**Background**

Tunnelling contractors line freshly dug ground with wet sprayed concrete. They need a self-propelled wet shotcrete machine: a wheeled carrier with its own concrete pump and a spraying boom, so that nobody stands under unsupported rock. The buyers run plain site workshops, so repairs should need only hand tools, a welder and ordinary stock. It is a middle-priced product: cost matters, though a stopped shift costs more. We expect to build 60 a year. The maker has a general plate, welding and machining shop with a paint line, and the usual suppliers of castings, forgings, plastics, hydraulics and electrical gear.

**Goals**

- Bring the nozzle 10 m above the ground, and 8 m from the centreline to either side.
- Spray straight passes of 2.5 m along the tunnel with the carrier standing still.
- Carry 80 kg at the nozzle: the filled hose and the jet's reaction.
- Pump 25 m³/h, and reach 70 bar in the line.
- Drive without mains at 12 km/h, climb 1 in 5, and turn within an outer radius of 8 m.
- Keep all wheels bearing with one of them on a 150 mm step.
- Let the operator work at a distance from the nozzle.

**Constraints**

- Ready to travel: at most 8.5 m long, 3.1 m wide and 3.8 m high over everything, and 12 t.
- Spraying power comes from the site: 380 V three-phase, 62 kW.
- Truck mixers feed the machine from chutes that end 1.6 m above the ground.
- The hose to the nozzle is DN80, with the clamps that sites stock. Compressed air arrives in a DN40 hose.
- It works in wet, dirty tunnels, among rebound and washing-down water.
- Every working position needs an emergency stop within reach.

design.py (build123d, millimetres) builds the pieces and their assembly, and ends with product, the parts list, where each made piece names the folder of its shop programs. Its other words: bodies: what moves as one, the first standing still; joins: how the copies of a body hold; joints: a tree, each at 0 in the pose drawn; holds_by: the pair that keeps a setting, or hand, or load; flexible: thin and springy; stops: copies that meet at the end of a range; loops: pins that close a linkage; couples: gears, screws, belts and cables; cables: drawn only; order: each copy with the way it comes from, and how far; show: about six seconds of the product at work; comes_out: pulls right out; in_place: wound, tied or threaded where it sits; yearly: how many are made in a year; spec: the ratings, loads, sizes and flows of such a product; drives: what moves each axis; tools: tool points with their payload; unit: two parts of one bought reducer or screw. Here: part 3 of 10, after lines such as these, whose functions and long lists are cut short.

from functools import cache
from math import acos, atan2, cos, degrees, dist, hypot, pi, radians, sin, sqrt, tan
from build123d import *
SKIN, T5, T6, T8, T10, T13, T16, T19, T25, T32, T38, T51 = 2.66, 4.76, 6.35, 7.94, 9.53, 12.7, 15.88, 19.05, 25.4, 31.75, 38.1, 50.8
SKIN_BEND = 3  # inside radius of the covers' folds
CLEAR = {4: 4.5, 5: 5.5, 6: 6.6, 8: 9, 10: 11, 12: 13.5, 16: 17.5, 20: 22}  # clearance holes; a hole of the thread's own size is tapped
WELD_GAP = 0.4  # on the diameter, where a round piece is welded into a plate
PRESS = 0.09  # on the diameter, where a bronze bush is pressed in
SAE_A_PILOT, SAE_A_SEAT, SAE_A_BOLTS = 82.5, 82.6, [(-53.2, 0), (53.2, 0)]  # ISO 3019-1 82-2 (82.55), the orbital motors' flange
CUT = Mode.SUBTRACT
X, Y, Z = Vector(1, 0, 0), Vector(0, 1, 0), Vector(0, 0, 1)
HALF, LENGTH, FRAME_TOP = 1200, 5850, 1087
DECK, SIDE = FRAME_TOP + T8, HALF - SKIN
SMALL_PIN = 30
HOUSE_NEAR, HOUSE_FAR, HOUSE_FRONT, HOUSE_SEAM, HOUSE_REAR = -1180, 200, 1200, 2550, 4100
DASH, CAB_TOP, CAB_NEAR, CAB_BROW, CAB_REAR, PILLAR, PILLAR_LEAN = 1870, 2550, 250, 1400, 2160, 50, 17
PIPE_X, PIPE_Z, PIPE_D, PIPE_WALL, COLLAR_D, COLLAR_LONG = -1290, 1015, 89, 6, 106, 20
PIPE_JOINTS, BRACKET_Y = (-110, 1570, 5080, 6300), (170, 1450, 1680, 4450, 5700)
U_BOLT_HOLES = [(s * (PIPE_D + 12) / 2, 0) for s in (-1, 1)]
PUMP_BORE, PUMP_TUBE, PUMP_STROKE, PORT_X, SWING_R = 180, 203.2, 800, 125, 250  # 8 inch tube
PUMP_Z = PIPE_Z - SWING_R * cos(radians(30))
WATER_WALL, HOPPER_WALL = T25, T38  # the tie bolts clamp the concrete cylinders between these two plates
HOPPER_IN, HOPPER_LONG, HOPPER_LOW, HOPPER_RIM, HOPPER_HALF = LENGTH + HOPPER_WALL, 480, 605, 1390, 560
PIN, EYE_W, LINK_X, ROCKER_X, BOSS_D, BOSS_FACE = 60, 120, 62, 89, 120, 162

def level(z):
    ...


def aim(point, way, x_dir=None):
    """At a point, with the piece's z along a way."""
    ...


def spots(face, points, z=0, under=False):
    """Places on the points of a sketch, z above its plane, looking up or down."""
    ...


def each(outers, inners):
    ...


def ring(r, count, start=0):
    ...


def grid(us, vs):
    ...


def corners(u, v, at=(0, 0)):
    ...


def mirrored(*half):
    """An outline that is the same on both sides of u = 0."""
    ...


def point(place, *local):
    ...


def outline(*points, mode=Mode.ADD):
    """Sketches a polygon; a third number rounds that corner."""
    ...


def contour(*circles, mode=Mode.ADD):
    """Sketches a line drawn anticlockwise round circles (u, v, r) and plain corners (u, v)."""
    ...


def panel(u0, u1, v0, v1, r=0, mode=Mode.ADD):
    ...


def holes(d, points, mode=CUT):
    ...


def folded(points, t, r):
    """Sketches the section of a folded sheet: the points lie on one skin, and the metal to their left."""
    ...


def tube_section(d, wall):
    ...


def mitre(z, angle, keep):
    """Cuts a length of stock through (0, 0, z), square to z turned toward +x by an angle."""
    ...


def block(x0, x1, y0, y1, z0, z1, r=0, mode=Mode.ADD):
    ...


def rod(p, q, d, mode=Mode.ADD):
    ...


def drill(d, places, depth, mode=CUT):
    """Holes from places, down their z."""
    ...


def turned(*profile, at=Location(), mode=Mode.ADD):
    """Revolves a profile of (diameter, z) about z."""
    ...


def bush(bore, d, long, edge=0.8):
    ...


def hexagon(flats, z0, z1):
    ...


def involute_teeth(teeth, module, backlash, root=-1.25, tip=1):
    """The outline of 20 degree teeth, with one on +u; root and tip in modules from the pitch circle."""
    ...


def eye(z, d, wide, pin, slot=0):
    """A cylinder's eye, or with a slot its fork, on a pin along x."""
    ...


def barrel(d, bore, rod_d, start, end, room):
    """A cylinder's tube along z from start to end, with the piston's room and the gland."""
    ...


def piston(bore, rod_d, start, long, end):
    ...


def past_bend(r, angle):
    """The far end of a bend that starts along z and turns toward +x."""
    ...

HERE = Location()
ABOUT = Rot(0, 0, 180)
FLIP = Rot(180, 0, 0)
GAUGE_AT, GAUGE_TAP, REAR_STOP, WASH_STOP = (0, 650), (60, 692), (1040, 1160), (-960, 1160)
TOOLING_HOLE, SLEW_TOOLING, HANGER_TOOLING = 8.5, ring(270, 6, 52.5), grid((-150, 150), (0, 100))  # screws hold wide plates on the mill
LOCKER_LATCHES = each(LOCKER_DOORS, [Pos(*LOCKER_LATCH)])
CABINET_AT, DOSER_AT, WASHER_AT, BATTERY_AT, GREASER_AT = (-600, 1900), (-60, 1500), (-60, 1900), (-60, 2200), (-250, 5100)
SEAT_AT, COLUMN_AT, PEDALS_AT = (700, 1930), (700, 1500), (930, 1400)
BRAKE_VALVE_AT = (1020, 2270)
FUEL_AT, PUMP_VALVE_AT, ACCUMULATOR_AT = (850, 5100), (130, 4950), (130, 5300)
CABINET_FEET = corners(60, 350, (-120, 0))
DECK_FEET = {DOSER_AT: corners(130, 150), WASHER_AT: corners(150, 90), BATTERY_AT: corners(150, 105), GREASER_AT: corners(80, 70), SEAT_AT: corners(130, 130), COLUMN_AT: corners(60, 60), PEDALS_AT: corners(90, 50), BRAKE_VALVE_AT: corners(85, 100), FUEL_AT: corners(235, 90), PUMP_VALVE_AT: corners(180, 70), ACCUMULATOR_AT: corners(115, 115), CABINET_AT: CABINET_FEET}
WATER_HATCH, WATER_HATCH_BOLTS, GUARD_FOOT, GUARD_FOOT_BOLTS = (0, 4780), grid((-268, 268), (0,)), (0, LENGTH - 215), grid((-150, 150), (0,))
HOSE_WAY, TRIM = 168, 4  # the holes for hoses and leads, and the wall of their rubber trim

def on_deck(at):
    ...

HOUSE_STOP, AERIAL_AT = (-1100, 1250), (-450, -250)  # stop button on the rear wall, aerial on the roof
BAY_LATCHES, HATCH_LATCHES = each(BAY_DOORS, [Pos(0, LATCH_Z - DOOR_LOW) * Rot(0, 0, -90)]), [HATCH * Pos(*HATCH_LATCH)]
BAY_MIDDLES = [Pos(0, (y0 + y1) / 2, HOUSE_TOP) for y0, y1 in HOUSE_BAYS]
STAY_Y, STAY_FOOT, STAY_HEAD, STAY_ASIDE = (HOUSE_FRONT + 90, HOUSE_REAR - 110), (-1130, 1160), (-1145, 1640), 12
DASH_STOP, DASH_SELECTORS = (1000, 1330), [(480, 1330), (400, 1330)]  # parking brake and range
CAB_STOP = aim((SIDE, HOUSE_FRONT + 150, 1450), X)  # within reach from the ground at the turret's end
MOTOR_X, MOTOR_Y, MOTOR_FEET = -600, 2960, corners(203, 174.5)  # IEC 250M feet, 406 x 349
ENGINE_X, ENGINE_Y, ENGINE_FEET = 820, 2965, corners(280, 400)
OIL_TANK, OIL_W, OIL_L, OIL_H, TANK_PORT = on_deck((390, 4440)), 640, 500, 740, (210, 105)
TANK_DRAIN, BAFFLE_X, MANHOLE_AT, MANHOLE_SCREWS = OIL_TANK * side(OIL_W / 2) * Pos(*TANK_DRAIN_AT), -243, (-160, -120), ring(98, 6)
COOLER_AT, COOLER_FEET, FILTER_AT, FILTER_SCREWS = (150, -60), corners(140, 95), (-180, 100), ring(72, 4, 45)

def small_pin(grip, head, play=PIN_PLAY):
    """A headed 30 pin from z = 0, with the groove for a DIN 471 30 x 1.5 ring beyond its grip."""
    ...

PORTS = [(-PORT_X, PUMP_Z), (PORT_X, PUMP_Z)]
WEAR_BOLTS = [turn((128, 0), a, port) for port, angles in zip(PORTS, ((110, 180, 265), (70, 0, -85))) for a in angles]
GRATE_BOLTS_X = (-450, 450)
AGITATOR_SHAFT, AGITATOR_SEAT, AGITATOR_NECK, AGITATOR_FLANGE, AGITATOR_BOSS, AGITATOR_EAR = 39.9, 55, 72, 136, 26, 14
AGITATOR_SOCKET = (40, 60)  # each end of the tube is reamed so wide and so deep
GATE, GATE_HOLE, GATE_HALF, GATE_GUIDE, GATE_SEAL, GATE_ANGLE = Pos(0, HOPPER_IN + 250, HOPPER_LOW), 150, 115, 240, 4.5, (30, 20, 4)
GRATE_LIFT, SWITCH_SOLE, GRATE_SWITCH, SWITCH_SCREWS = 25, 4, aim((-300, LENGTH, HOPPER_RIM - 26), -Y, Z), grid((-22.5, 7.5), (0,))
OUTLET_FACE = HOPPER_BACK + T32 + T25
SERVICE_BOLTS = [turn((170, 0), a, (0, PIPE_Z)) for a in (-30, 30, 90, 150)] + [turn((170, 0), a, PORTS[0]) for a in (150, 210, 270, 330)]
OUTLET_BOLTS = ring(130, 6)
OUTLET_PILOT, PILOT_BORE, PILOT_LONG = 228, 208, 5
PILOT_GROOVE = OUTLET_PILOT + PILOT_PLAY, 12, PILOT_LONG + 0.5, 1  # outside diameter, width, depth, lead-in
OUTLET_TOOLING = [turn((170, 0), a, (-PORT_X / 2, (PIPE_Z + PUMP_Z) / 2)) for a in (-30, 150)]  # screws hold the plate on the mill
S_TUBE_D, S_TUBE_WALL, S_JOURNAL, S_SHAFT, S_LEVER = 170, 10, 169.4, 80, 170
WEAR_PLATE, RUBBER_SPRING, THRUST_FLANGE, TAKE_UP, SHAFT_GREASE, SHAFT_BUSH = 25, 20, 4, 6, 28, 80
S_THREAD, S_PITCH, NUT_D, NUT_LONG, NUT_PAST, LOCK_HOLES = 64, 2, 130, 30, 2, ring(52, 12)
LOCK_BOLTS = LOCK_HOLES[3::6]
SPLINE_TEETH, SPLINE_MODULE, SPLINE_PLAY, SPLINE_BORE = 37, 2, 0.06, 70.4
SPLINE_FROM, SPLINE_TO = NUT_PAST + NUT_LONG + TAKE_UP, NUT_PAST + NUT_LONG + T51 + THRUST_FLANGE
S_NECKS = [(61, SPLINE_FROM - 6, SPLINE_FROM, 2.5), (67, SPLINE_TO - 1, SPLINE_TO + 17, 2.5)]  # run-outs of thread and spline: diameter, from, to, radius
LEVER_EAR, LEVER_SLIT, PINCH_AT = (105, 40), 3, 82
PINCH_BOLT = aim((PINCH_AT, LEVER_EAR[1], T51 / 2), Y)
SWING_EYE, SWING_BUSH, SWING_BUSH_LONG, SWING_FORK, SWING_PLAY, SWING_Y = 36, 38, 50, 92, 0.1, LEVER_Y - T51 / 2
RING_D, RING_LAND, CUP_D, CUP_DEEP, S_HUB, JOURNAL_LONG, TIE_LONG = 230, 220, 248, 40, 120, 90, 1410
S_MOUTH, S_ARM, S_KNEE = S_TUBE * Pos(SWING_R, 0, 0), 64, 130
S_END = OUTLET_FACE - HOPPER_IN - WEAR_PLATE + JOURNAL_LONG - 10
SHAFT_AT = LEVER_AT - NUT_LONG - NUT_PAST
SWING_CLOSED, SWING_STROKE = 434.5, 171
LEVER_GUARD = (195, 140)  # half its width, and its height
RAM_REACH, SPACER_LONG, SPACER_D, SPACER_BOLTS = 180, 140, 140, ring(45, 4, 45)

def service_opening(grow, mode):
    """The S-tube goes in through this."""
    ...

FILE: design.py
@cache
def make_wear_plate():
    with BuildPart() as part:
        with BuildSketch():
            contour((*PORTS[0], 150), (0, PUMP_Z - 20, 145), (*PORTS[1], 150))
            holes(PUMP_BORE, PORTS)
            holes(12, WEAR_BOLTS)
        extrude(amount=WEAR_PLATE)
    return part.part


@cache
def make_shaft_bush():
    # Its flange takes the S-tube's thrust from the lever, 22 MPa at 70 bar
    with BuildPart() as part:
        seat = S_SHAFT + 10 + PRESS
        turned((S_SHAFT + 1.6, -THRUST_FLANGE), (BOSS_D, -THRUST_FLANGE), (BOSS_D, 0), (seat, 0), (seat, SHAFT_BUSH - 0.8), (seat - 1.6, SHAFT_BUSH), (S_SHAFT + 1.6, SHAFT_BUSH), (S_SHAFT, SHAFT_BUSH - 0.8), (S_SHAFT, 0.8 - THRUST_FLANGE))
        drill(7, [aim((-S_SHAFT / 2 - 5.1, 0, SHAFT_GREASE), -X)], 6)
    return part.part


@cache
def make_shaft_seal():
    # Drawn free: its lip is squeezed by the shaft
    with BuildPart() as part:
        bush(S_SHAFT - 1.8, S_SHAFT + 10.04, 10)
    return part.part


@cache
def make_tie_bolt():
    with BuildPart() as part:
        rod((0, 0, 0), (0, 0, -TIE_LONG), 20)
    return part.part


# A maker of many would cast the S-tube; this one is welded up from tube


@cache
def make_s_tube_arm():
    with BuildPart() as part:
        with BuildSketch():
            contour((0, 0, S_HUB / 2 + 24), (SWING_R, 0, CUP_D / 2 + 6))
            holes(S_TUBE_D + WELD_GAP, [(SWING_R, 0)])
            holes(S_HUB + WELD_GAP, [(0, 0)])
        extrude(amount=T25)
    return part.part


@cache
def s_tube_shaft_blank():
    # It swells to a hub, so that the arm's weld bears 28 MPa at 40 bar
    with BuildPart() as part:
        d, tips, long = S_SHAFT - 0.2, SPLINE_MODULE * (SPLINE_TEETH + 2), S_ARM + T25 - SHAFT_AT
        journal = S_NECKS[1][2]
        turned((0, 0), (S_THREAD - 3, 0), (S_THREAD, 1.5), (S_THREAD, SPLINE_FROM), (tips - 2, SPLINE_FROM), (tips, SPLINE_FROM + 1), (tips, journal), (d, journal + 2), (d, long - 82), (S_HUB, long - 38), (S_HUB, long - 1), (S_HUB - 2, long), (0, long))
    return part.part


@cache
def make_s_tube_shaft():
    # At 70 bar the concrete pulls on it with 133 kN, which is 44 MPa in the M64 x 2 thread
    # The spline's flanks bear 44 MPa when the cylinder stalls; its teeth have a gear hob's 20 degrees
    with BuildPart() as part:
        add(s_tube_shaft_blank())
        with BuildSketch(Plane.XZ):
            for d, start, end, r in S_NECKS:
                outline((d / 2, start, r), (S_SHAFT, start), (S_SHAFT, end), (d / 2, end, r))
        revolve(mode=CUT)
        with BuildSketch(Plane.XY.offset(SPLINE_FROM)):
            Circle(S_SHAFT)
            outline(*involute_teeth(SPLINE_TEETH, SPLINE_MODULE, SPLINE_PLAY, tip=1.2), mode=CUT)
        extrude(amount=SPLINE_TO - SPLINE_FROM, mode=CUT)
    return part.part


@cache
def make_s_tube_inlet():
    with BuildPart() as part:
        with BuildSketch(Plane.XY.offset(41)):
            tube_section(S_TUBE_D, S_TUBE_WALL)
        extrude(amount=200)
        mitre(S_KNEE, 22.5, Keep.BOTTOM)
    return part.part


@cache
def make_s_tube_slant():
    with BuildPart() as part:
        with BuildSketch():
            tube_section(S_TUBE_D, S_TUBE_WALL)
        extrude(amount=450, both=True)
        mitre(SWING_R * sqrt(2), -22.5, Keep.BOTTOM)
        mitre(0, -22.5, Keep.TOP)
    return part.part


@cache
def make_s_tube_outlet():
    # The journal is ground and hard chromed
    with BuildPart() as part:
        with BuildSketch(Plane.XY.offset(S_END)):
            tube_section(S_TUBE_D, S_TUBE_WALL)
        extrude(amount=-300)
        mitre(S_KNEE + SWING_R, 22.5, Keep.TOP)
        turned((S_JOURNAL, S_END - JOURNAL_LONG), (S_TUBE_D + 2, S_END - JOURNAL_LONG), (S_TUBE_D + 2, S_END), (S_JOURNAL, S_END), mode=CUT)
    return part.part


@cache
def make_s_tube_gusset():
    with BuildPart() as part:
        with BuildSketch():
            wall, root, knee = SWING_R - S_TUBE_D / 2, S_ARM + T25, S_KNEE - S_TUBE_D / 2 * tan(radians(22.5))
            outline((-40, root), (wall - 8, root), (wall - 8, knee + 8), (0, knee + wall), (-40, root + 40))
        extrude(amount=T13)
    return part.part


@cache
def make_spring_cup():
    # Guides the cutting ring, and shuts the rubber spring in behind it
    with BuildPart() as part:
        bush(RING_D + 0.5, CUP_D, CUP_DEEP, 1)
    return part.part


@cache
def make_rubber_spring():
    # Drawn free: the drawing nut squeezes it by an eighth, and it presses the cutting ring on the wear plate
    with BuildPart() as part:
        with BuildSketch():
            tube_section(RING_LAND, (RING_LAND - S_TUBE_D) / 2)
        extrude(amount=RUBBER_SPRING)
    return part.part


@cache
def make_cutting_ring():
    # Its mouth matches the port. Its back is wider than its land, so the concrete's pressure presses it on the wear plate
    with BuildPart() as part:
        bore, back = S_TUBE_D - 2 * S_TUBE_WALL, S_ARM - RUBBER_SPRING * 7 / 8
        turned((PUMP_BORE, 0), (RING_LAND, 0), (RING_D, 5), (RING_D, back - 1), (RING_D - 2, back), (S_TUBE_D + 2.5, back), (S_TUBE_D + 0.5, back - 1), (S_TUBE_D + 0.5, 38), (bore, 38), (bore, 36))
    return part.part


def outlet_plate_blank():
    with BuildPart() as part:
        with BuildSketch():
            service_opening(62, Mode.ADD)
            holes(S_TUBE_D + 6, [(0, PIPE_Z)])
            holes(16, [(u, PIPE_Z + v) for u, v in OUTLET_BOLTS])
            holes(CLEAR[16], SERVICE_BOLTS)
            holes(TOOLING_HOLE, OUTLET_TOOLING)
        extrude(amount=T25)
    return part.part


@cache
def make_outlet_plate():
    # The groove takes the outlet bearing's pilot. The plate's own bolts are of class 10.9, and are tightened once the bearing has centred it
    d, wide, deep, edge = PILOT_GROOVE
    with BuildPart() as part:
        add(outlet_plate_blank())
        turned((d - 2 * wide, 0), (d + 2 * edge, 0), (d, edge), (d, deep), (d - 2 * wide, deep), at=Pos(0, PIPE_Z), mode=CUT)
    return part.part


@cache
def make_proximity_switch():
    # Screwed in until it stands 2.5 from the spacer's flange
    with BuildPart() as part:
        rod((0, 0, PORT_X + SPACER_D / 2 + 2.5 - 275), (0, 0, 32), 12)
        hexagon(17, 12, 16)
    return part.part


@cache
def swing_lever_blank():
    with BuildPart() as part:
        with BuildSketch():
            contour((-S_LEVER, 0, SWING_EYE), (0, 0, 70))
            panel(0, LEVER_EAR[0], -LEVER_EAR[1], LEVER_EAR[1], 5)
            holes(SPLINE_BORE, [(0, 0)])
            holes(SWING_BUSH, [(-S_LEVER, 0)])
        extrude(amount=T51)
    return part.part


@cache
def make_swing_lever():
    # A bolt across the slit shuts the hub on the spline, so that it has no play when the torque turns round
    with BuildPart() as part:
        add(swing_lever_blank())
        with BuildSketch():
            outline(*involute_teeth(SPLINE_TEETH, SPLINE_MODULE, 0, tip=1.2))
            panel(0, LEVER_EAR[0], -LEVER_SLIT / 2, LEVER_SLIT / 2)
        extrude(amount=T51, mode=CUT)
        drill(20, [PINCH_BOLT], 2 * LEVER_EAR[1])
        drill(CLEAR[20], [PINCH_BOLT], LEVER_EAR[1])
        drill(12, spots(HERE, LOCK_BOLTS, under=True), 24)
    return part.part


@cache
def make_swing_bush():
    with BuildPart() as part:
        bush(SMALL_PIN, SWING_BUSH + 0.04, SWING_BUSH_LONG)
    return part.part


@cache
def make_drawing_nut():
    # With the lever's pinch bolt slack, a pin spanner turns it to draw the shaft in as the cutting ring wears
    # Two bolts through its holes into the lever lock it, in steps of 0.17
    with BuildPart() as part:
        bush(S_THREAD, NUT_D, NUT_LONG, 1)
        drill(CLEAR[12], spots(HERE, LOCK_HOLES, NUT_LONG), NUT_LONG)
    return part.part


@cache
def make_swing_barrel():
    with BuildPart() as part:
        block(-SWING_FORK / 2, SWING_FORK / 2, -28, 28, 0, 88)
        eye(0, 64, SWING_FORK, SMALL_PIN, T51 + 2)
        barrel(62, 50, 28, 76, 338, (90, 90 + 45 + SWING_STROKE))
    return part.part


@cache
def make_swing_rod():
    with BuildPart() as part:
        piston(50, 28, 90, 45, SWING_CLOSED - 85)
        block(-SWING_FORK / 2, SWING_FORK / 2, -28, 28, SWING_CLOSED - 96, SWING_CLOSED)
        block(-T51 / 2 - 1, T51 / 2 + 1, -30, 30, SWING_CLOSED - 76, SWING_CLOSED, mode=CUT)  # the lever's flank swings in here
        eye(SWING_CLOSED, 64, SWING_FORK, SMALL_PIN, T51 + 2)
    return part.part


@cache
def make_swing_pin():
    with BuildPart() as part:
        small_pin(SWING_FORK, 40, SWING_PLAY)
    return part.part


@cache
def make_lever_guard():
    with BuildPart() as part:
        with BuildSketch():
            folded([(-18, 0), (18, 0), (18, LEVER_GUARD[1]), (LENGTH - T13 - GUARD_FOOT[1] - 2, LEVER_GUARD[1])], SKIN, SKIN_BEND)
        extrude(amount=LEVER_GUARD[0], both=True)
        with BuildSketch(Plane.ZY.offset(-19 - SKIN_BEND)):
            end = -LEVER_GUARD[0] - SKIN_BEND - 1
            folded([(end, 2), (end, LEVER_GUARD[1]), (end + 20, LEVER_GUARD[1])], SKIN, SKIN_BEND)
        extrude(amount=19 + SKIN_BEND - (LENGTH - T13 - GUARD_FOOT[1] - 2))
        drill(CLEAR[8], [aim((0, SKIN, x), Y) for x, _ in GUARD_FOOT_BOLTS], SKIN)
        drill(22, [aim((45, 65, end), Z)], SKIN)  # grease hose
    return part.part


@cache
def make_lever_guard_cheek():
    with BuildPart() as part:
        with BuildSketch():
            panel(GUARD_FOOT[1] + 18, LENGTH - T13 - 2, DECK + 2, DECK + LEVER_GUARD[1], 4)
            panel(SWING_Y - 36, SWING_Y + 36, DECK - 40, DECK + 122, 30, CUT)  # swing cylinder
        extrude(amount=SKIN)
    return part.part


@cache
def make_water_box_cover():
    with BuildPart() as part:
        with BuildSketch():
            RectangleRounded(570, 162, 8)
            holes(CLEAR[8], WATER_HATCH_BOLTS)
        extrude(amount=SKIN)
    return part.part


@cache
def make_agitator_tube():
    with BuildPart() as part:
        with BuildSketch():
            tube_section(60, (60 - AGITATOR_SOCKET[0]) / 2)
        extrude(amount=2 * HOPPER_HALF - 26)
        drill(CLEAR[16], [aim((0, 30, z), Y) for z in (27, 2 * HOPPER_HALF - 53)], 14)
    return part.part


@cache
def make_agitator_paddle():
    with BuildPart() as part:
        with BuildSketch():
            outline((-110, 30), (110, 30), (110, 110, 20), (-110, 110, 20))
            panel(-70, 70, 52, 82, 10, CUT)
        extrude(amount=T10)
    return part.part


@cache
def make_agitator_seal():
    # Drawn free: its lip is squeezed by the shaft
    with BuildPart() as part:
        bush(AGITATOR_SHAFT - 1.6, AGITATOR_SEAT + 0.04, 10)
    return part.part


@cache
def make_agitator_stub():
    # Hard chromed; it turns with the tube
    with BuildPart() as part:
        d, end = AGITATOR_SHAFT, AGITATOR_BOSS + 48
        turned((0, -65), (d - 3, -65), (d, -62), (d, end - 3), (d - 3, end), (0, end))
        drill(16, [aim((0, 20, -40), Y)], 40)
    return part.part


@cache
def make_agitator_housing():
    # The idle bearing stands outside the hopper, between two seals
    with BuildPart() as part:
        seat, pilot = AGITATOR_SEAT, SAE_A_PILOT
        turned((seat + 2, -6), (pilot - 1, -6), (pilot, -5.5), (pilot, 0), (AGITATOR_FLANGE, 0), (AGITATOR_FLANGE, AGITATOR_EAR), (AGITATOR_NECK, AGITATOR_EAR), (AGITATOR_NECK, 44), (seat + 2, 44), (seat, 43), (seat, -5))
        drill(CLEAR[12], spots(HERE, SAE_A_BOLTS, AGITATOR_EAR), AGITATOR_EAR)
    return part.part


@cache
def make_agitator_bush():
    with BuildPart() as part:
        bush(AGITATOR_SHAFT + 0.3, AGITATOR_SEAT + PRESS, 36)
    return part.part


@cache
def make_agitator_motor():
    with BuildPart() as part:
        pilot = SAE_A_PILOT
        turned((40.1, -6), (pilot, -6), (pilot, 0), (130, 0), (130, AGITATOR_EAR), (76, AGITATOR_EAR), (76, 70), (96, 74), (96, 170), (0, 170), (0, 50.1), (60.1, 50.1), (60.1, 29.9), (40.1, 29.9))
        drill(CLEAR[12], spots(HERE, SAE_A_BOLTS, AGITATOR_EAR), AGITATOR_EAR)
    return part.part


@cache
def make_agitator_drive_shaft():
    with BuildPart() as part:
        turned((0, -65 - AGITATOR_BOSS), (AGITATOR_SHAFT, -65 - AGITATOR_BOSS), (AGITATOR_SHAFT, 30), (60, 30), (60, 50), (0, 50))
        drill(16, [aim((0, 20, -40 - AGITATOR_BOSS), Y)], 28)
    return part.part


@cache
def make_gate_rail():
    # An angle, welded by its toe under the hopper
    with BuildPart() as part:
        with BuildSketch():
            wide, high, wall = GATE_ANGLE
            outline((0, 0), (wide, 0), (wide, wall), (wall, wall), (wall, high), (0, high))
        extrude(amount=GATE_GUIDE)
    return part.part


@cache
def make_gate_seal():
    # Closed-cell EPDM, drawn free: the gate squeezes it by over a quarter
    with BuildPart() as part:
        with BuildSketch():
            tube_section(GATE_HOLE + 24, 10)
        extrude(amount=GATE_SEAL)
    return part.part


@cache
def make_bottom_gate():
    # It is pulled out from beside the hopper; its shoulders stop on the guides
    with BuildPart() as part:
        with BuildSketch():
            end = GATE_GUIDE / 2
            half = [(-end, GATE_HALF, 20), (end, GATE_HALF), (end, GATE_HALF + 25, 4), (end + 30, GATE_HALF + 25, 4), (end + 90, 25, 20), (520, 25, 20), (540, 75, 15), (610, 75, 15)]
            outline(*half, *((u, -v, *r) for u, v, *r in reversed(half)))
            panel(555, 590, -55, 55, 15, CUT)  # grip
        extrude(amount=T13)
    return part.part


GRATE = Pos(0, HOPPER_IN, HOPPER_RIM + GRATE_LIFT)
GRATE_BOLTS, VIBRATOR_BOLTS = grid(GRATE_BOLTS_X, (-HOPPER_WALL / 2, HOPPER_LONG + T32 / 2)), corners(65, 68, (0, 100))
GRATE_LIP, VIBRATOR_Y = (150, -215), -25  # the lip's half width and its front edge
VIBRATOR = GRATE * Pos(0, VIBRATOR_Y, 0) * FLIP


@cache
def make_hopper_grate():
    # The vibrator hangs under the front lip, out of the chute's way; the plate behind the lip is left whole to carry it
    with BuildPart() as part:
        with BuildSketch():
            edge, back = -HOPPER_WALL - 35, HOPPER_LONG + T32 + 10
            outline(*mirrored((*GRATE_LIP, 20), (GRATE_LIP[0], edge, 30), (HOPPER_HALF, edge, 10), (HOPPER_HALF, back, 10)))
            for x in range(-510, 511, 60):
                panel(x - 21, x + 21, 200 if abs(x) < 120 else 20, HOPPER_LONG - 20, 10, CUT)
            holes(CLEAR[10], GRATE_BOLTS)
            holes(8, [(u, VIBRATOR_Y - v) for u, v in VIBRATOR_BOLTS])
        extrude(amount=T8)
    return part.part


@cache
def make_grate_buffer():
    with BuildPart() as part:
        turned((0, -18), (10, -18), (10, 0), (40, 0), (40, GRATE_LIFT), (0, GRATE_LIFT))
        drill(10, [level(GRATE_LIFT)], 20)
    return part.part


@cache
def make_safety_switch():
    # One ends the slew. The other is under the grate: lifting that stops the agitator, the S-tube and the rams, and dumps the accumulator
    with BuildPart() as part:
        block(-40, 35, -20, 20, 0, 32, 3)
        rod((30, 0, 16), (46, 0, 16), 22)
        drill(CLEAR[6], spots(HERE, SWITCH_SCREWS, 32), 32)
        drill(12, spots(HERE, SWITCH_SCREWS, 32), 32 - SWITCH_SOLE)
    return part.part


@cache
def make_grate_vibrator():
    with BuildPart() as part:
        block(-82, 82, 16, 184, 0, 12)
        block(-45, 45, 65, 135, 12, 40)
        turned((0, -110), (80, -110), (100, -95), (100, 95), (80, 110), (0, 110), at=aim((0, 100, 80), X))
        drill(CLEAR[8], spots(HERE, VIBRATOR_BOLTS, 12), 12)
    return part.part


# ---- Concrete line

OUTLET_LONG, SPIGOT_LONG, WIDE_BORE, WIDE_BEND = 84, 82, S_TUBE_D - 2 * S_TUBE_WALL, 275
WIDER = WIDE_BORE - PIPE_D + 2 * PIPE_WALL  # DN150 pipes, collars and clamps over DN80 ones
OUTLET_END = OUTLET_FACE + OUTLET_LONG + SPIGOT_LONG
SIDE_JOINTS = [aim((PIPE_X, y, PIPE_Z), -Y, (0.68, 0, -0.73)) for y in PIPE_JOINTS]
OUTLET_JOINT = aim((0, OUTLET_END, PIPE_Z), Y, -X)
ELBOW_R, TAIL_LONG = 230, 220
REDUCER, REDUCER_LONG = OUTLET_JOINT * past_bend(WIDE_BEND, 90), -PIPE_X - WIDE_BEND - ELBOW_R
RETURN_JOINT, WIDE_CLAMPS = REDUCER * level(REDUCER_LONG), [OUTLET_JOINT, REDUCER]
FRONT_TAIL = SIDE_JOINTS[0] * past_bend(ELBOW_R, 45)
U_BOLTS = [Pos(PIPE_X, y, PIPE_Z) for y in BRACKET_Y]
U_LEGS = spots(HERE, U_BOLT_HOLES, -PIPE_D / 2 - T19, True)
LINE_CLAMPS = [*SIDE_JOINTS, FRONT_TAIL * Rot(0, 0, 60)]


def clamp_halves(joints):
    return each(joints, [HERE, ABOUT])


def clamp_bolts(joints, wider=0):
    return each(joints, [aim((s * (79 + wider / 2), 20, 0), Y) for s in (-1, 1)])


def clamp_half(wider=0):
    profile = [(96, -18), (118, -18), (134, -10), (134, 10), (118, 18), (96, 18), (96, 9), (COLLAR_D, 9), (COLLAR_D, -9), (96, -9)]
    turned(*((d + wider, z) for d, z in profile))
    for x in (-76 - wider / 2, 76 + wider / 2):
        block(x - 15, x + 15, -5, 20, -14, 14, 3)
    block(-150, 150, -150, 1, -20, 20, mode=CUT)
    drill(CLEAR[12], clamp_bolts([HERE], wider), 20)


def clamp_rim(at, wider=0):
    turned(*((d + wider, z) for d, z in ((PIPE_D - 4, 0), (COLLAR_D, 0), (COLLAR_D, 9), (PIPE_D - 4, 9))), at=at)


def collar(at=HERE):
    """A DN80 clamp collar whose face is at z = 0."""
    bore = PIPE_D - 2 * PIPE_WALL
    turned((bore, 0), (COLLAR_D - 1, 0), (COLLAR_D, 0.5), (COLLAR_D, 9), (PIPE_D + 2, 9), (PIPE_D + 2, COLLAR_LONG), (bore, COLLAR_LONG), at=at)


def straight_pipe(long):
    with BuildSketch(Plane.XY.offset(COLLAR_LONG)) as section:
        tube_section(PIPE_D, PIPE_WALL)
    extrude(section.sketch, long - 2 * COLLAR_LONG)


def elbow(d, wall, r, angle):
    """A bend from the origin along z, toward +x."""
    with BuildSketch() as section:
        tube_section(d, wall)
    revolve(section.sketch, Axis((r, 0, 0), Y), angle)


def collared_elbow(r, angle, wider=0):
    elbow(PIPE_D + wider, PIPE_WALL, r, angle)
    for end in (HERE, past_bend(r, angle) * FLIP):
        clamp_rim(end, wider)


OUTLET_BORE, OUTLET_SEAT, OUTLET_BODY, OUTLET_FLANGE, OUTLET_BUSH, SEAL_ROOM = 190, 202, 222, 22, 56, 13
OUTLET_NIPPLE = aim((0, OUTLET_BODY / 2, 36), Y)


@cache
def make_outlet_bearing():
    # Its pilot takes the S-tube's side thrust, which swings from port to port
    pilot = (PILOT_BORE, 0), (PILOT_BORE, -PILOT_LONG), (OUTLET_PILOT - 2, -PILOT_LONG), (OUTLET_PILOT, 1 - PILOT_LONG), (OUTLET_PILOT, 0)
    with BuildPart() as part:
        neck, rim, end = PIPE_D + WIDER + 4, COLLAR_D + WIDER, OUTLET_LONG + SPIGOT_LONG
        collar = (rim, OUTLET_LONG + 14), (rim, end - 24), (neck, end - 24), (neck, end - 9), (rim, end - 9), (rim, end)  # for a DN150 pipe clamp
        land, groove = S_JOURNAL + 1.6, OUTLET_BUSH + SEAL_ROOM
        inside = (land, OUTLET_LONG), (land, groove), (OUTLET_BORE, groove), (OUTLET_BORE, OUTLET_BUSH + 1), (OUTLET_BORE + 1, OUTLET_BUSH), (OUTLET_SEAT, OUTLET_BUSH), (OUTLET_SEAT, 1)
        turned((OUTLET_SEAT + 2, 0), *pilot, (298, 0), (300, 1), (300, OUTLET_FLANGE), (OUTLET_BODY, OUTLET_FLANGE), (OUTLET_BODY, OUTLET_LONG + 14), *collar, (WIDE_BORE, end), (WIDE_BORE, OUTLET_LONG), *inside)
        drill(CLEAR[16], spots(HERE, OUTLET_BOLTS, OUTLET_FLANGE), OUTLET_FLANGE)
        drill(8, [OUTLET_NIPPLE], 11)
    return part.part


@cache
def make_pipe_collar():
    with BuildPart() as part:
        collar()
    return part.part


@cache
def make_outlet_seal():
    # Drawn free: its lip is squeezed by the S-tube
    with BuildPart() as part:
        turned((S_JOURNAL, 0), (OUTLET_BORE + 0.04, 0), (OUTLET_BORE + 0.04, 12), (186, 12), (180, 9), (174, 12), (S_JOURNAL - 3, 12), (S_JOURNAL - 3, 4))
    return part.part


@cache
def make_outlet_bush():
    # Closes the pressure seal's groove. Its rim reaches round the wiper seal and bears on the outlet plate: 41 kN at 70 bar, or 12 MPa
    with BuildPart() as part:
        bore, d, long = S_JOURNAL + 0.3, OUTLET_SEAT + PRESS, OUTLET_BUSH - 0.1
        turned((OUTLET_BORE + 1, 0), (d, 0), (d, long - 0.8), (d - 1.6, long), (bore, long), (bore, SEAL_ROOM + 0.8), (bore + 1.6, SEAL_ROOM), (OUTLET_BORE, SEAL_ROOM), (OUTLET_BORE, 1))
        drill(7, [OUTLET_NIPPLE * level(-9.9)], 17)
    return part.part


@cache
def make_grease_nipple():
    with BuildPart() as part:
        hexagon(9, 0, 3)
        turned((0, -8), (8, -8), (8, 0), (5, 3), (4.5, 6), (6.5, 7.5), (4, 10), (0, 10))
    return part.part


@cache
def make_outlet_elbow():
    # Behind the hopper
    with BuildPart() as part:
        collared_elbow(WIDE_BEND, 90, WIDER)
    return part.part


@cache
def make_reducer():
    # It narrows by under 3 degrees a side, and comes out by its two clamps
    with BuildPart() as part:
        turned((WIDE_BORE, 0), (PIPE_D + WIDER, 0), (PIPE_D, REDUCER_LONG), (PIPE_D - 2 * PIPE_WALL, REDUCER_LONG))
        clamp_rim(HERE, WIDER)
        clamp_rim(level(REDUCER_LONG) * FLIP)
    return part.part


@cache
def make_return_elbow():
    with BuildPart() as part:
        elbow(PIPE_D, PIPE_WALL, ELBOW_R, 90)
        bore, leg, end = PIPE_D - 2 * PIPE_WALL, OUTLET_END + WIDE_BEND - ELBOW_R - PIPE_JOINTS[-1], past_bend(ELBOW_R, 90)
        turned((bore, 0), (PIPE_D, 0), (PIPE_D, leg), (bore, leg), at=end)
        clamp_rim(HERE)
        clamp_rim(end * level(leg) * FLIP)
    return part.part


@cache
def make_rear_pipe():
    with BuildPart() as part:
        straight_pipe(PIPE_JOINTS[3] - PIPE_JOINTS[2])
    return part.part


@cache
def make_long_pipe():
    with BuildPart() as part:
        straight_pipe(PIPE_JOINTS[2] - PIPE_JOINTS[1])
    return part.part


@cache
def make_front_pipe():
    with BuildPart() as part:
        straight_pipe(PIPE_JOINTS[1] - PIPE_JOINTS[0])
    return part.part


@cache
def make_pipe_elbow():
    with BuildPart() as part:
        collared_elbow(ELBOW_R, 45)
    return part.part


@cache
def make_hose_tail():
    with BuildPart() as part:
        collar()
        turned((77, COLLAR_LONG), (91, COLLAR_LONG), (91, 50), (108, 55), (112, 65), (112, TAIL_LONG), (77, TAIL_LONG))
    return part.part


@cache
def make_clamp_half():
    with BuildPart() as part:
        clamp_half()
    return part.part


@cache
def make_wide_clamp_half():
    with BuildPart() as part:
        clamp_half(WIDER)
    return part.part


@cache
def make_u_bolt():
    with BuildPart() as part:
        with BuildSketch(Plane.XY):
            holes(12, U_BOLT_HOLES[1:], Mode.ADD)
        revolve(axis=Axis((0, 0, 0), -Y), revolution_arc=180)
        drill(12, spots(HERE, U_BOLT_HOLES), PIPE_D / 2 + T19 + 14, Mode.ADD)
    return part.part


# ---- Power plant and services

# Their shafts, spools, wheel and pedals are drawn fast in their cases
MOTOR = Pos(MOTOR_X, MOTOR_Y, DECK + T32)
MOTOR_HIGH, PUMP_BOLTS = 250, ring(250, 8, 22.5)  # IEC 250M shaft height and FF500 flange
MOTOR_FACE = aim((0, 340, MOTOR_HIGH), Y)
ENGINE = Pos(ENGINE_X, ENGINE_Y, DECK + T25)
OIL_LID = OIL_TANK * level(OIL_H + T8)
FOOT_PLATE = 10


def foot_plate(feet):
    """A unit's own base, with its four holes."""
    u, v = feet[-1]
    block(-u - 15, u + 15, -v - 15, v + 15, 0, FOOT_PLATE)
    drill(CLEAR[8], spots(HERE, feet, FOOT_PLATE), FOOT_PLATE)


@cache
def make_pump_motor():
    with BuildPart() as part:
        turned((0, -740), (400, -740), (470, -700), (470, -590), (420, -590), (420, -22), (548, -22), (548, 0), (0, 0), at=MOTOR_FACE)
        with BuildSketch(Plane(MOTOR_FACE).offset(-45)):
            with PolarLocations(218, 20, 9):
                Rectangle(30, 8)  # cooling fins
        extrude(amount=-540)
        for u, _ in MOTOR_FEET[::2]:
            block(u - 42, u + 42, -220, 220, 0, 30)
            block(0.6 * u - 42, 0.6 * u + 42, -130, 130, 10, 140)
        block(-110, 110, -30, 210, 440, 615, 12)  # terminal box
        drill(24, spots(HERE, MOTOR_FEET, 30), 30)
        drill(16, spots(MOTOR_FACE, PUMP_BOLTS), 22)
    return part.part

@cache
def make_pump_stack():
    with BuildPart() as part:
        turned((0, 0), (548, 0), (548, 18), (400, 18), (250, 200), (250, 220), (0, 220))
        block(-110, 110, -120, 120, 220, 470, 20)
        block(-60, 60, -70, 70, 470, 590, 15)
        block(-55, 55, -60, 60, 590, 690, 15)
        rod((0, 0, 380), (150, 0, 380), 76)
        drill(CLEAR[16], spots(HERE, PUMP_BOLTS, 18), 18)
    return part.part


@cache
def make_diesel_power_pack():
    with BuildPart() as part:
        for u, _ in ENGINE_FEET[::2]:
            block(u - 40, u + 40, -460, 460, 0, 22)
            for v in (-250, 250):
                rod((u, v, 20), (u, v, 90), 70)  # rubber mounts
        for v in (-250, 250):
            block(-320, 320, v - 40, v + 40, 90, 150)
        block(-150, 150, -330, 300, 120, 330, 25)  # sump
        block(-200, 200, -350, 330, 320, 800, 20)
        block(-120, 120, -330, 310, 790, 960, 30)  # head and rocker cover
        turned((0, 320), (450, 320), (450, 470), (220, 500), (200, 720), (0, 720), at=aim((0, 0, 450), Y))  # flywheel housing, travel pump
        rod((-40, 630, 500), (-40, 630, 690), 92)  # charge filter
        block(195, 300, 130, 250, 420, 540, 10)  # standby gear pump
        rod((265, -300, 880), (265, 200, 880), 140)  # silencer
        rod((180, 0, 760), (265, 0, 860), 60)
        rod((265, -240, 880), (370, -240, 880), 60)  # tail pipe
        block(-320, 320, -515, -390, 150, 1060, 10)  # radiator
        rod((0, -400, 700), (0, -340, 700), 480)
        block(-320, 320, 130, 515, 1225, 1270, 10)  # hood
        block(290, 320, 240, 515, 800, 1230)
        block(-320, 320, 490, 515, 1000, 1230)
        for u in (-300, 300):
            block(u - 15, u + 15, 260, 290, 150, 1230)
        rod((100, -150, 1080), (100, 480, 1080), 220)  # air cleaner
        block(60, 140, 0, 200, 900, 1000)
        rod((-240, 60, 760), (-240, 60, 1190), 110)  # fuel filter
        block(-240, -190, 30, 90, 700, 790)
        drill(CLEAR[16], spots(HERE, ENGINE_FEET, 22), 22)
    return part.part


@cache
def make_oil_cooler():
    with BuildPart() as part:
        foot_plate(COOLER_FEET)
        block(-120, 120, -70, 70, FOOT_PLATE, 745)
        for u in (-120, 120):
            rod((u, 0, FOOT_PLATE), (u, 0, 750), 100)
        for z in (200, 520):
            rod((0, 0, z), (0, 130, z), 230)
    return part.part


@cache
def make_return_filter():
    with BuildPart() as part:
        turned((0, -320), (110, -320), (110, 0), (175, 0), (175, FOOT_PLATE), (112, FOOT_PLATE), (112, 110), (80, 130), (0, 130))
        drill(CLEAR[8], spots(HERE, FILTER_SCREWS, FOOT_PLATE), FOOT_PLATE)
    return part.part


@cache
def make_cleaning_cover():
    with BuildPart() as part:
        turned((0, 0), (220, 0), (220, FOOT_PLATE), (50, FOOT_PLATE), (50, 35), (80, 35), (80, 70), (70, 78), (0, 78))
        drill(CLEAR[8], spots(HERE, MANHOLE_SCREWS, FOOT_PLATE), FOOT_PLATE)
    return part.part


@cache
def make_dosing_pump():
    with BuildPart() as part:
        foot_plate(DECK_FEET[DOSER_AT])
        block(-90, 90, -120, 100, FOOT_PLATE, 160)
        rod((0, -130, 250), (0, -30, 250), 330)
        rod((0, -30, 250), (0, 190, 250), 190)
        for z in (140, 360):
            rod((0, -80, z), (-190, -80, z), 40)
    return part.part


@cache
def make_wash_pump():
    with BuildPart() as part:
        foot_plate(DECK_FEET[WASHER_AT])
        block(-110, 110, -60, 60, FOOT_PLATE, 60)
        rod((-120, 0, 150), (190, 0, 150), 210)
        block(-260, -110, -90, 90, 90, 210, 12)
    return part.part


@cache
def make_battery():
    with BuildPart() as part:
        foot_plate(DECK_FEET[BATTERY_AT])
        block(-170, 170, -85, 85, FOOT_PLATE - 4, 230, 4)
        drill(18, spots(HERE, grid((-130, 130), (0,)), 250), 22, Mode.ADD)
    return part.part


@cache
def make_grease_pump():
    with BuildPart() as part:
        foot_plate(DECK_FEET[GREASER_AT])
        block(-60, 60, -50, 50, FOOT_PLATE, 130)
        rod((0, 0, 130), (0, 0, 330), 130)
    return part.part


@cache
def make_fuel_tank():
    with BuildPart() as part:
        foot_plate(DECK_FEET[FUEL_AT])
        block(-210, 210, -250, 250, 4, 400, 30)
        rod((100, 100, 390), (100, 100, 440), 80)
    return part.part


@cache
def make_pump_valve_block():
    with BuildPart() as part:
        foot_plate(DECK_FEET[PUMP_VALVE_AT])
        block(-160, 160, -80, 80, FOOT_PLATE, 150)
        for x in (-115, -38, 38, 115):
            block(x - 25, x + 25, -45, 45, 150, 225)
            rod((x, -115, 190), (x, 115, 190), 44)
    return part.part


@cache
def make_accumulator():
    with BuildPart() as part:
        foot_plate(DECK_FEET[ACCUMULATOR_AT])
        turned((0, FOOT_PLATE), (110, FOOT_PLATE), (110, 90), (190, 130), (220, 190), (220, 470), (180, 540), (50, 580), (50, 620), (0, 620))
    return part.part


@cache
def make_seat():
    with BuildPart() as part:
        foot_plate(DECK_FEET[SEAT_AT])
        block(-100, 100, -100, 100, FOOT_PLATE, 330)
        block(-235, 235, -260, 170, 320, 430, 35)
        block(-225, 225, 100, 195, 390, 930, 35)
    return part.part


@cache
def make_steering_column():
    with BuildPart() as part:
        foot_plate(DECK_FEET[COLUMN_AT])
        rod((0, 0, FOOT_PLATE), (0, 0, 200), 100)
        rod((0, 0, 190), (0, 90, 860), 50)
        rod((0, 72, 730), (60, 72, 730), 34)  # key switch
        rod((0, 80, 785), (-170, 80, 785), 14)  # direction lever
        with Locations(aim((0, 90, 860), (0, 90, 670))):
            Torus(165, 15)
            Box(330, 40, 14)
    return part.part


@cache
def make_pedal_unit():
    with BuildPart() as part:
        foot_plate(DECK_FEET[PEDALS_AT])
        block(-65, 65, -35, 35, FOOT_PLATE, 90)
        with Locations(*[Location((x, 0, 100), (-35, 0, 0)) for x in (-38, 38)]):
            Box(56, 170, 24)
    return part.part


@cache
def make_brake_valve_block():
    with BuildPart() as part:
        foot_plate(DECK_FEET[BRAKE_VALVE_AT])
        block(-100, 100, -50, 50, FOOT_PLATE, 110)
        for x in (-52, 52):
            turned((0, 110), (36, 110), (36, 125), (96, 150), (96, 215), (50, 250), (0, 250), at=Pos(x, 0, 0))  # accumulators
            rod((x, 50, 85), (x, 100, 85), 36)  # parking brake and range coils
    return part.part


# ---- Control cabinet

CABINET, CABINET_W, CABINET_H, CABINET_DEEP = on_deck(CABINET_AT), 840, 780, 340
BACK_PANEL, CABINET_FRONT = (CABINET * aim((-x, 0, 0), -X, -Y) for x in (T5, CABINET_DEEP))
PLINTH, ENTRY_Z, ENTRY_SIZE = 115, 68, (760, 84)
COVER_SCREWS = grid((12 - CABINET_W / 2, CABINET_W / 2 - 12), (PLINTH - 25, 425, CABINET_H - 18)) + grid((0,), (PLINTH - 25, CABINET_H - 18))
WINDOW, GASKET, GASKET_SQUEEZED = (42 - CABINET_W / 2, CABINET_W / 2 - 42, PLINTH, CABINET_H - 45), 3, 2.5
COVER, PANEL_AT, PANEL_STOP = CABINET_FRONT * level(GASKET_SQUEEZED), (120, 560), (290, 560)
EARTH_STUDS = [CABINET * aim((0, 400, z), X) for z in (145, 185, 225)] + [CABINET * Pos(50 - CABINET_DEEP, -330, T5)]
# Each unit on the back panel: its middle (along, up), width, height and depth
GEAR = {"isolator": ((-310, 620), 100, 150, 100), "breaker": ((-160, 620), 110, 170, 90), "starter": ((-250, 370), 270, 210, 140), "supply": ((0, 620), 90, 130, 120), "plc": ((230, 620), 260, 130, 80), "relay": ((0, 420), 160, 110, 110), "radio": ((260, 390), 200, 170, 90), "strip": ((-170, 165), 320, 60, 50)}
POLES = {"isolator": 3, "breaker": 3, "starter": 9, "supply": 4, "plc": 13, "relay": 8, "radio": 10, "strip": 16}
BOARD_AT, BOARD_W, BOARD_H, BOARD_T, BOARD_LIFT = (170, 185), 200, 100, 1.6, 15
BOARD_HOLES = grid((7 - BOARD_W / 2, 0, BOARD_W / 2 - 7), (7 - BOARD_H / 2, BOARD_H / 2 - 7))
BOARD_PLUGS = {"power": (-88, 0), "inputs": (10, 32), "coils": (10, -32)}
BOARD = BACK_PANEL * Pos(*BOARD_AT, BOARD_LIFT)


def ears(name):
    (u, v), _, high, _ = GEAR[name]
    return [(u, v - high / 2 - 10), (u, v + high / 2 + 10)]


def terminal(name, k, row):
    """The k-th terminal of a unit, in its upper (1) or lower (-1) row, about the middle of the unit."""
    _, wide, high, deep = GEAR[name]
    return Pos(wide * ((k + 0.5) / POLES[name] - 0.5), row * (high / 2 - 12), 0.6 * deep)


def panel_unit(name):
    """A unit with two fixing ears and a row of terminals above and below."""
    _, wide, high, deep = GEAR[name]
    block(-wide / 2, wide / 2, -high / 2, high / 2, 0, 0.6 * deep)
    block(-wide / 2, wide / 2, 25 - high / 2, high / 2 - 25, 0, deep)
    block(-12, 12, -high / 2 - 18, high / 2 + 18, 0, 4)
    drill(CLEAR[6], spots(HERE, grid((0,), (-high / 2 - 10, high / 2 + 10)), 4), 4)
    drill(10, [terminal(name, k, row) for k in range(POLES[name]) for row in (-1, 1)], 8)


def entry_ways():
    """The size and the place of each lead that passes the cabinet's entry plate."""
    for lead in CABLES:
        stops = [point(CABINET.inverse(), *p) for _, p, _ in lead["through"]]
        for (x0, y, z), (x1, _, _) in zip(stops, stops[1:]):
            if x0 * x1 < 0 and abs(y) < ENTRY_SIZE[0] / 2 and abs(z - ENTRY_Z) < ENTRY_SIZE[1] / 2:
                yield lead["d"], (y, z - ENTRY_Z)


def on_panel(name):
    return BACK_PANEL * Pos(*GEAR[name][0])


@cache
def make_cabinet_shell():
    with BuildPart() as part:
        with BuildSketch(Plane.XZ):
            folded([(-CABINET_DEEP, 0), (0, 0), (0, CABINET_H), (-CABINET_DEEP, CABINET_H)], T5, 6)
        extrude(amount=CABINET_W / 2, both=True)
        inside = CABINET.inverse() * BACK_PANEL
        drill(6, spots(inside, [p for name in GEAR for p in ears(name)]), T5)
        drill(4, spots(inside * Pos(*BOARD_AT), BOARD_HOLES), T5)
        drill(CLEAR[8], spots(HERE, CABINET_FEET, T5), T5)
        with BuildSketch(Plane.YZ):
            with Locations((0, ENTRY_Z)):
                RectangleRounded(*ENTRY_SIZE, 20)  # cable entry
        extrude(amount=10, both=True, mode=CUT)
    return part.part


@cache
def make_cabinet_side():
    # The cabinet is sealed, and sheds its heat through its walls
    with BuildPart() as part:
        with BuildSketch():
            panel(-CABINET_DEEP, 0, 0, CABINET_H, 5)
        extrude(amount=SKIN)
    return part.part


@cache
def make_cabinet_frame():
    with BuildPart() as part:
        with BuildSketch():
            panel(-CABINET_W / 2, CABINET_W / 2, T5, CABINET_H - T5)
            panel(*WINDOW, 10, CUT)
            holes(6, COVER_SCREWS)
        extrude(amount=T8)
    return part.part


@cache
def make_entry_plate():
    # Each lead pierces a membrane of its own, which seals and grips it
    with BuildPart() as part:
        with BuildSketch(Plane.XY.offset(-TRIM)):
            RectangleRounded(ENTRY_SIZE[0] + 10, ENTRY_SIZE[1] + 10, 25)
            for d, at in entry_ways():
                holes(d, [at])
        extrude(amount=T5 + 2 * TRIM)
        with BuildSketch(Plane.XY):
            Rectangle(ENTRY_SIZE[0] + 20, ENTRY_SIZE[1] + 20)
            RectangleRounded(*ENTRY_SIZE, 20, mode=CUT)
        extrude(amount=T5, mode=CUT)
    return part.part


@cache
def make_isolator():
    with BuildPart() as part:
        panel_unit("isolator")
        rod((0, 0, 100), (0, 0, CABINET_DEEP - 40), 12)
        block(-4, 4, -4, 4, CABINET_DEEP - 40, CABINET_DEEP + 8)
    return part.part


@cache
def make_breaker():
    with BuildPart() as part:
        panel_unit("breaker")
        block(-10, 10, -8, 8, 90, 110)
    return part.part


@cache
def make_motor_starter():
    with BuildPart() as part:
        panel_unit("starter")
    return part.part


@cache
def make_power_supply():
    with BuildPart() as part:
        panel_unit("supply")
    return part.part


@cache
def make_controller():
    with BuildPart() as part:
        panel_unit("plc")
    return part.part


@cache
def make_safety_relay():
    with BuildPart() as part:
        panel_unit("relay")
    return part.part


@cache
def make_radio_receiver():
    with BuildPart() as part:
        panel_unit("radio")
        rod((80, 0, 90), (80, 0, 105), 14)  # aerial socket
    return part.part


@cache
def make_terminal_strip():
    with BuildPart() as part:
        panel_unit("strip")
    return part.part


@cache
def make_board_spacer():
    with BuildPart() as part:
        hexagon(7, 0, BOARD_LIFT)
        rod((0, 0, -6), (0, 0, 0), 4)
        drill(4, [level(BOARD_LIFT)], 9)
    return part.part


@cache
def make_valve_driver_board():
    with BuildPart() as part:
        with BuildSketch():
            Rectangle(BOARD_W, BOARD_H)
            holes(4.3, BOARD_HOLES)
        extrude(amount=BOARD_T)
    return part.part


STOP_BUTTONS = [Pos(*DASH_STOP, DASH), aim((HOUSE_STOP[0], HOUSE_REAR, HOUSE_STOP[1]), Y), aim((REAR_STOP[0], LENGTH, REAR_STOP[1]), Y), CAB_STOP]
DASH_SWITCHES, COVER_FITTINGS = spots(level(DASH), DASH_SELECTORS), spots(COVER, [GEAR["isolator"][0], PANEL_AT], SKIN)
AERIAL = BAY_MIDDLES[0] * Pos(*AERIAL_AT, SKIN)
WASH_COUPLING = aim((-REAR_STOP[0], LENGTH, REAR_STOP[1]), Y)
WASH_BUTTON = aim((WASH_STOP[0], LENGTH, WASH_STOP[1]), Y)


@cache
def make_stop_button():
    with BuildPart() as part:
        turned((0, -50), (22, -50), (22, 0), (30, 0), (30, 10), (20, 10), (20, 18), (40, 20), (40, 28), (28, 34), (0, 35))
    return part.part


@cache
def make_selector_switch():
    with BuildPart() as part:
        turned((0, -50), (22, -50), (22, 0), (30, 0), (30, 10), (0, 10))
        block(-4, 4, -14, 14, 10, 26)
    return part.part


@cache
def make_isolator_handle():
    # It holds on to the isolator's shaft, and so holds the cover, unless it is turned to off
    with BuildPart() as part:
        turned((0, -14), (22, -14), (22, 0), (66, 0), (66, 16), (0, 16))
        block(-7, 7, -30, 30, 16, 38)
        block(-4.2, 4.2, -4.2, 4.2, -14, 12, mode=CUT)
    return part.part


@cache
def make_operator_panel():
    # Starts the motor, and works the pump, the dosing, the outriggers and the reel
    with BuildPart() as part:
        block(-82, 82, -65, 65, 0, 20, 3)
        block(-60, 60, -45, 45, 19, 20, mode=CUT)
        rod((0, 0, -30), (0, 0, 0), 22)
    return part.part


@cache
def make_aerial():
    with BuildPart() as part:
        turned((0, -16), (22, -16), (22, 0), (70, 0), (66, 30), (45, 48), (0, 50))
    return part.part


@cache
def make_wash_coupling():
    with BuildPart() as part:
        turned((8, -35), (22, -35), (22, 10), (26, 10), (26, 35), (8, 35))
        hexagon(27, 0, 10)
        rod((0, 0, 0), (0, 0, 10), 8, CUT)
    return part.part


@cache
def make_button_nut():
    with BuildPart() as part:
        hexagon(27, 0, 5)
        rod((0, 0, 0), (0, 0, 5), 22, CUT)
    return part.part


# ---- Doors, lids and covers

LATCHES = LOCKER_LATCHES + BAY_LATCHES + HATCH_LATCHES
STAYS = [aim((STAY_FOOT[0], y, STAY_FOOT[1]), (STAY_HEAD[0] - STAY_FOOT[0], 0, STAY_HEAD[1] - STAY_FOOT[1]), Y) for y in STAY_Y]
STAY_LONG, STAY_CLOSED, STAY_STROKE = dist(STAY_FOOT, STAY_HEAD), 470, 300
STAY_BALLS = [[aim((x, y, z), Y) for y in STAY_Y] for x, z in (STAY_FOOT, STAY_HEAD)]
RIB, RIB_Z, RIB_LONG = 30, 1830, 1150
DOOR_RIBS = [aim((HOUSE_NEAR + SKIN + RIB / 2, y, RIB_Z), Y) for y in (STAY_Y[0] + STAY_ASIDE + T10, STAY_Y[1] + STAY_ASIDE - RIB_LONG)]
LATCH = "flush paddle latch 105 x 105 with sprung bolt and lock, stainless"
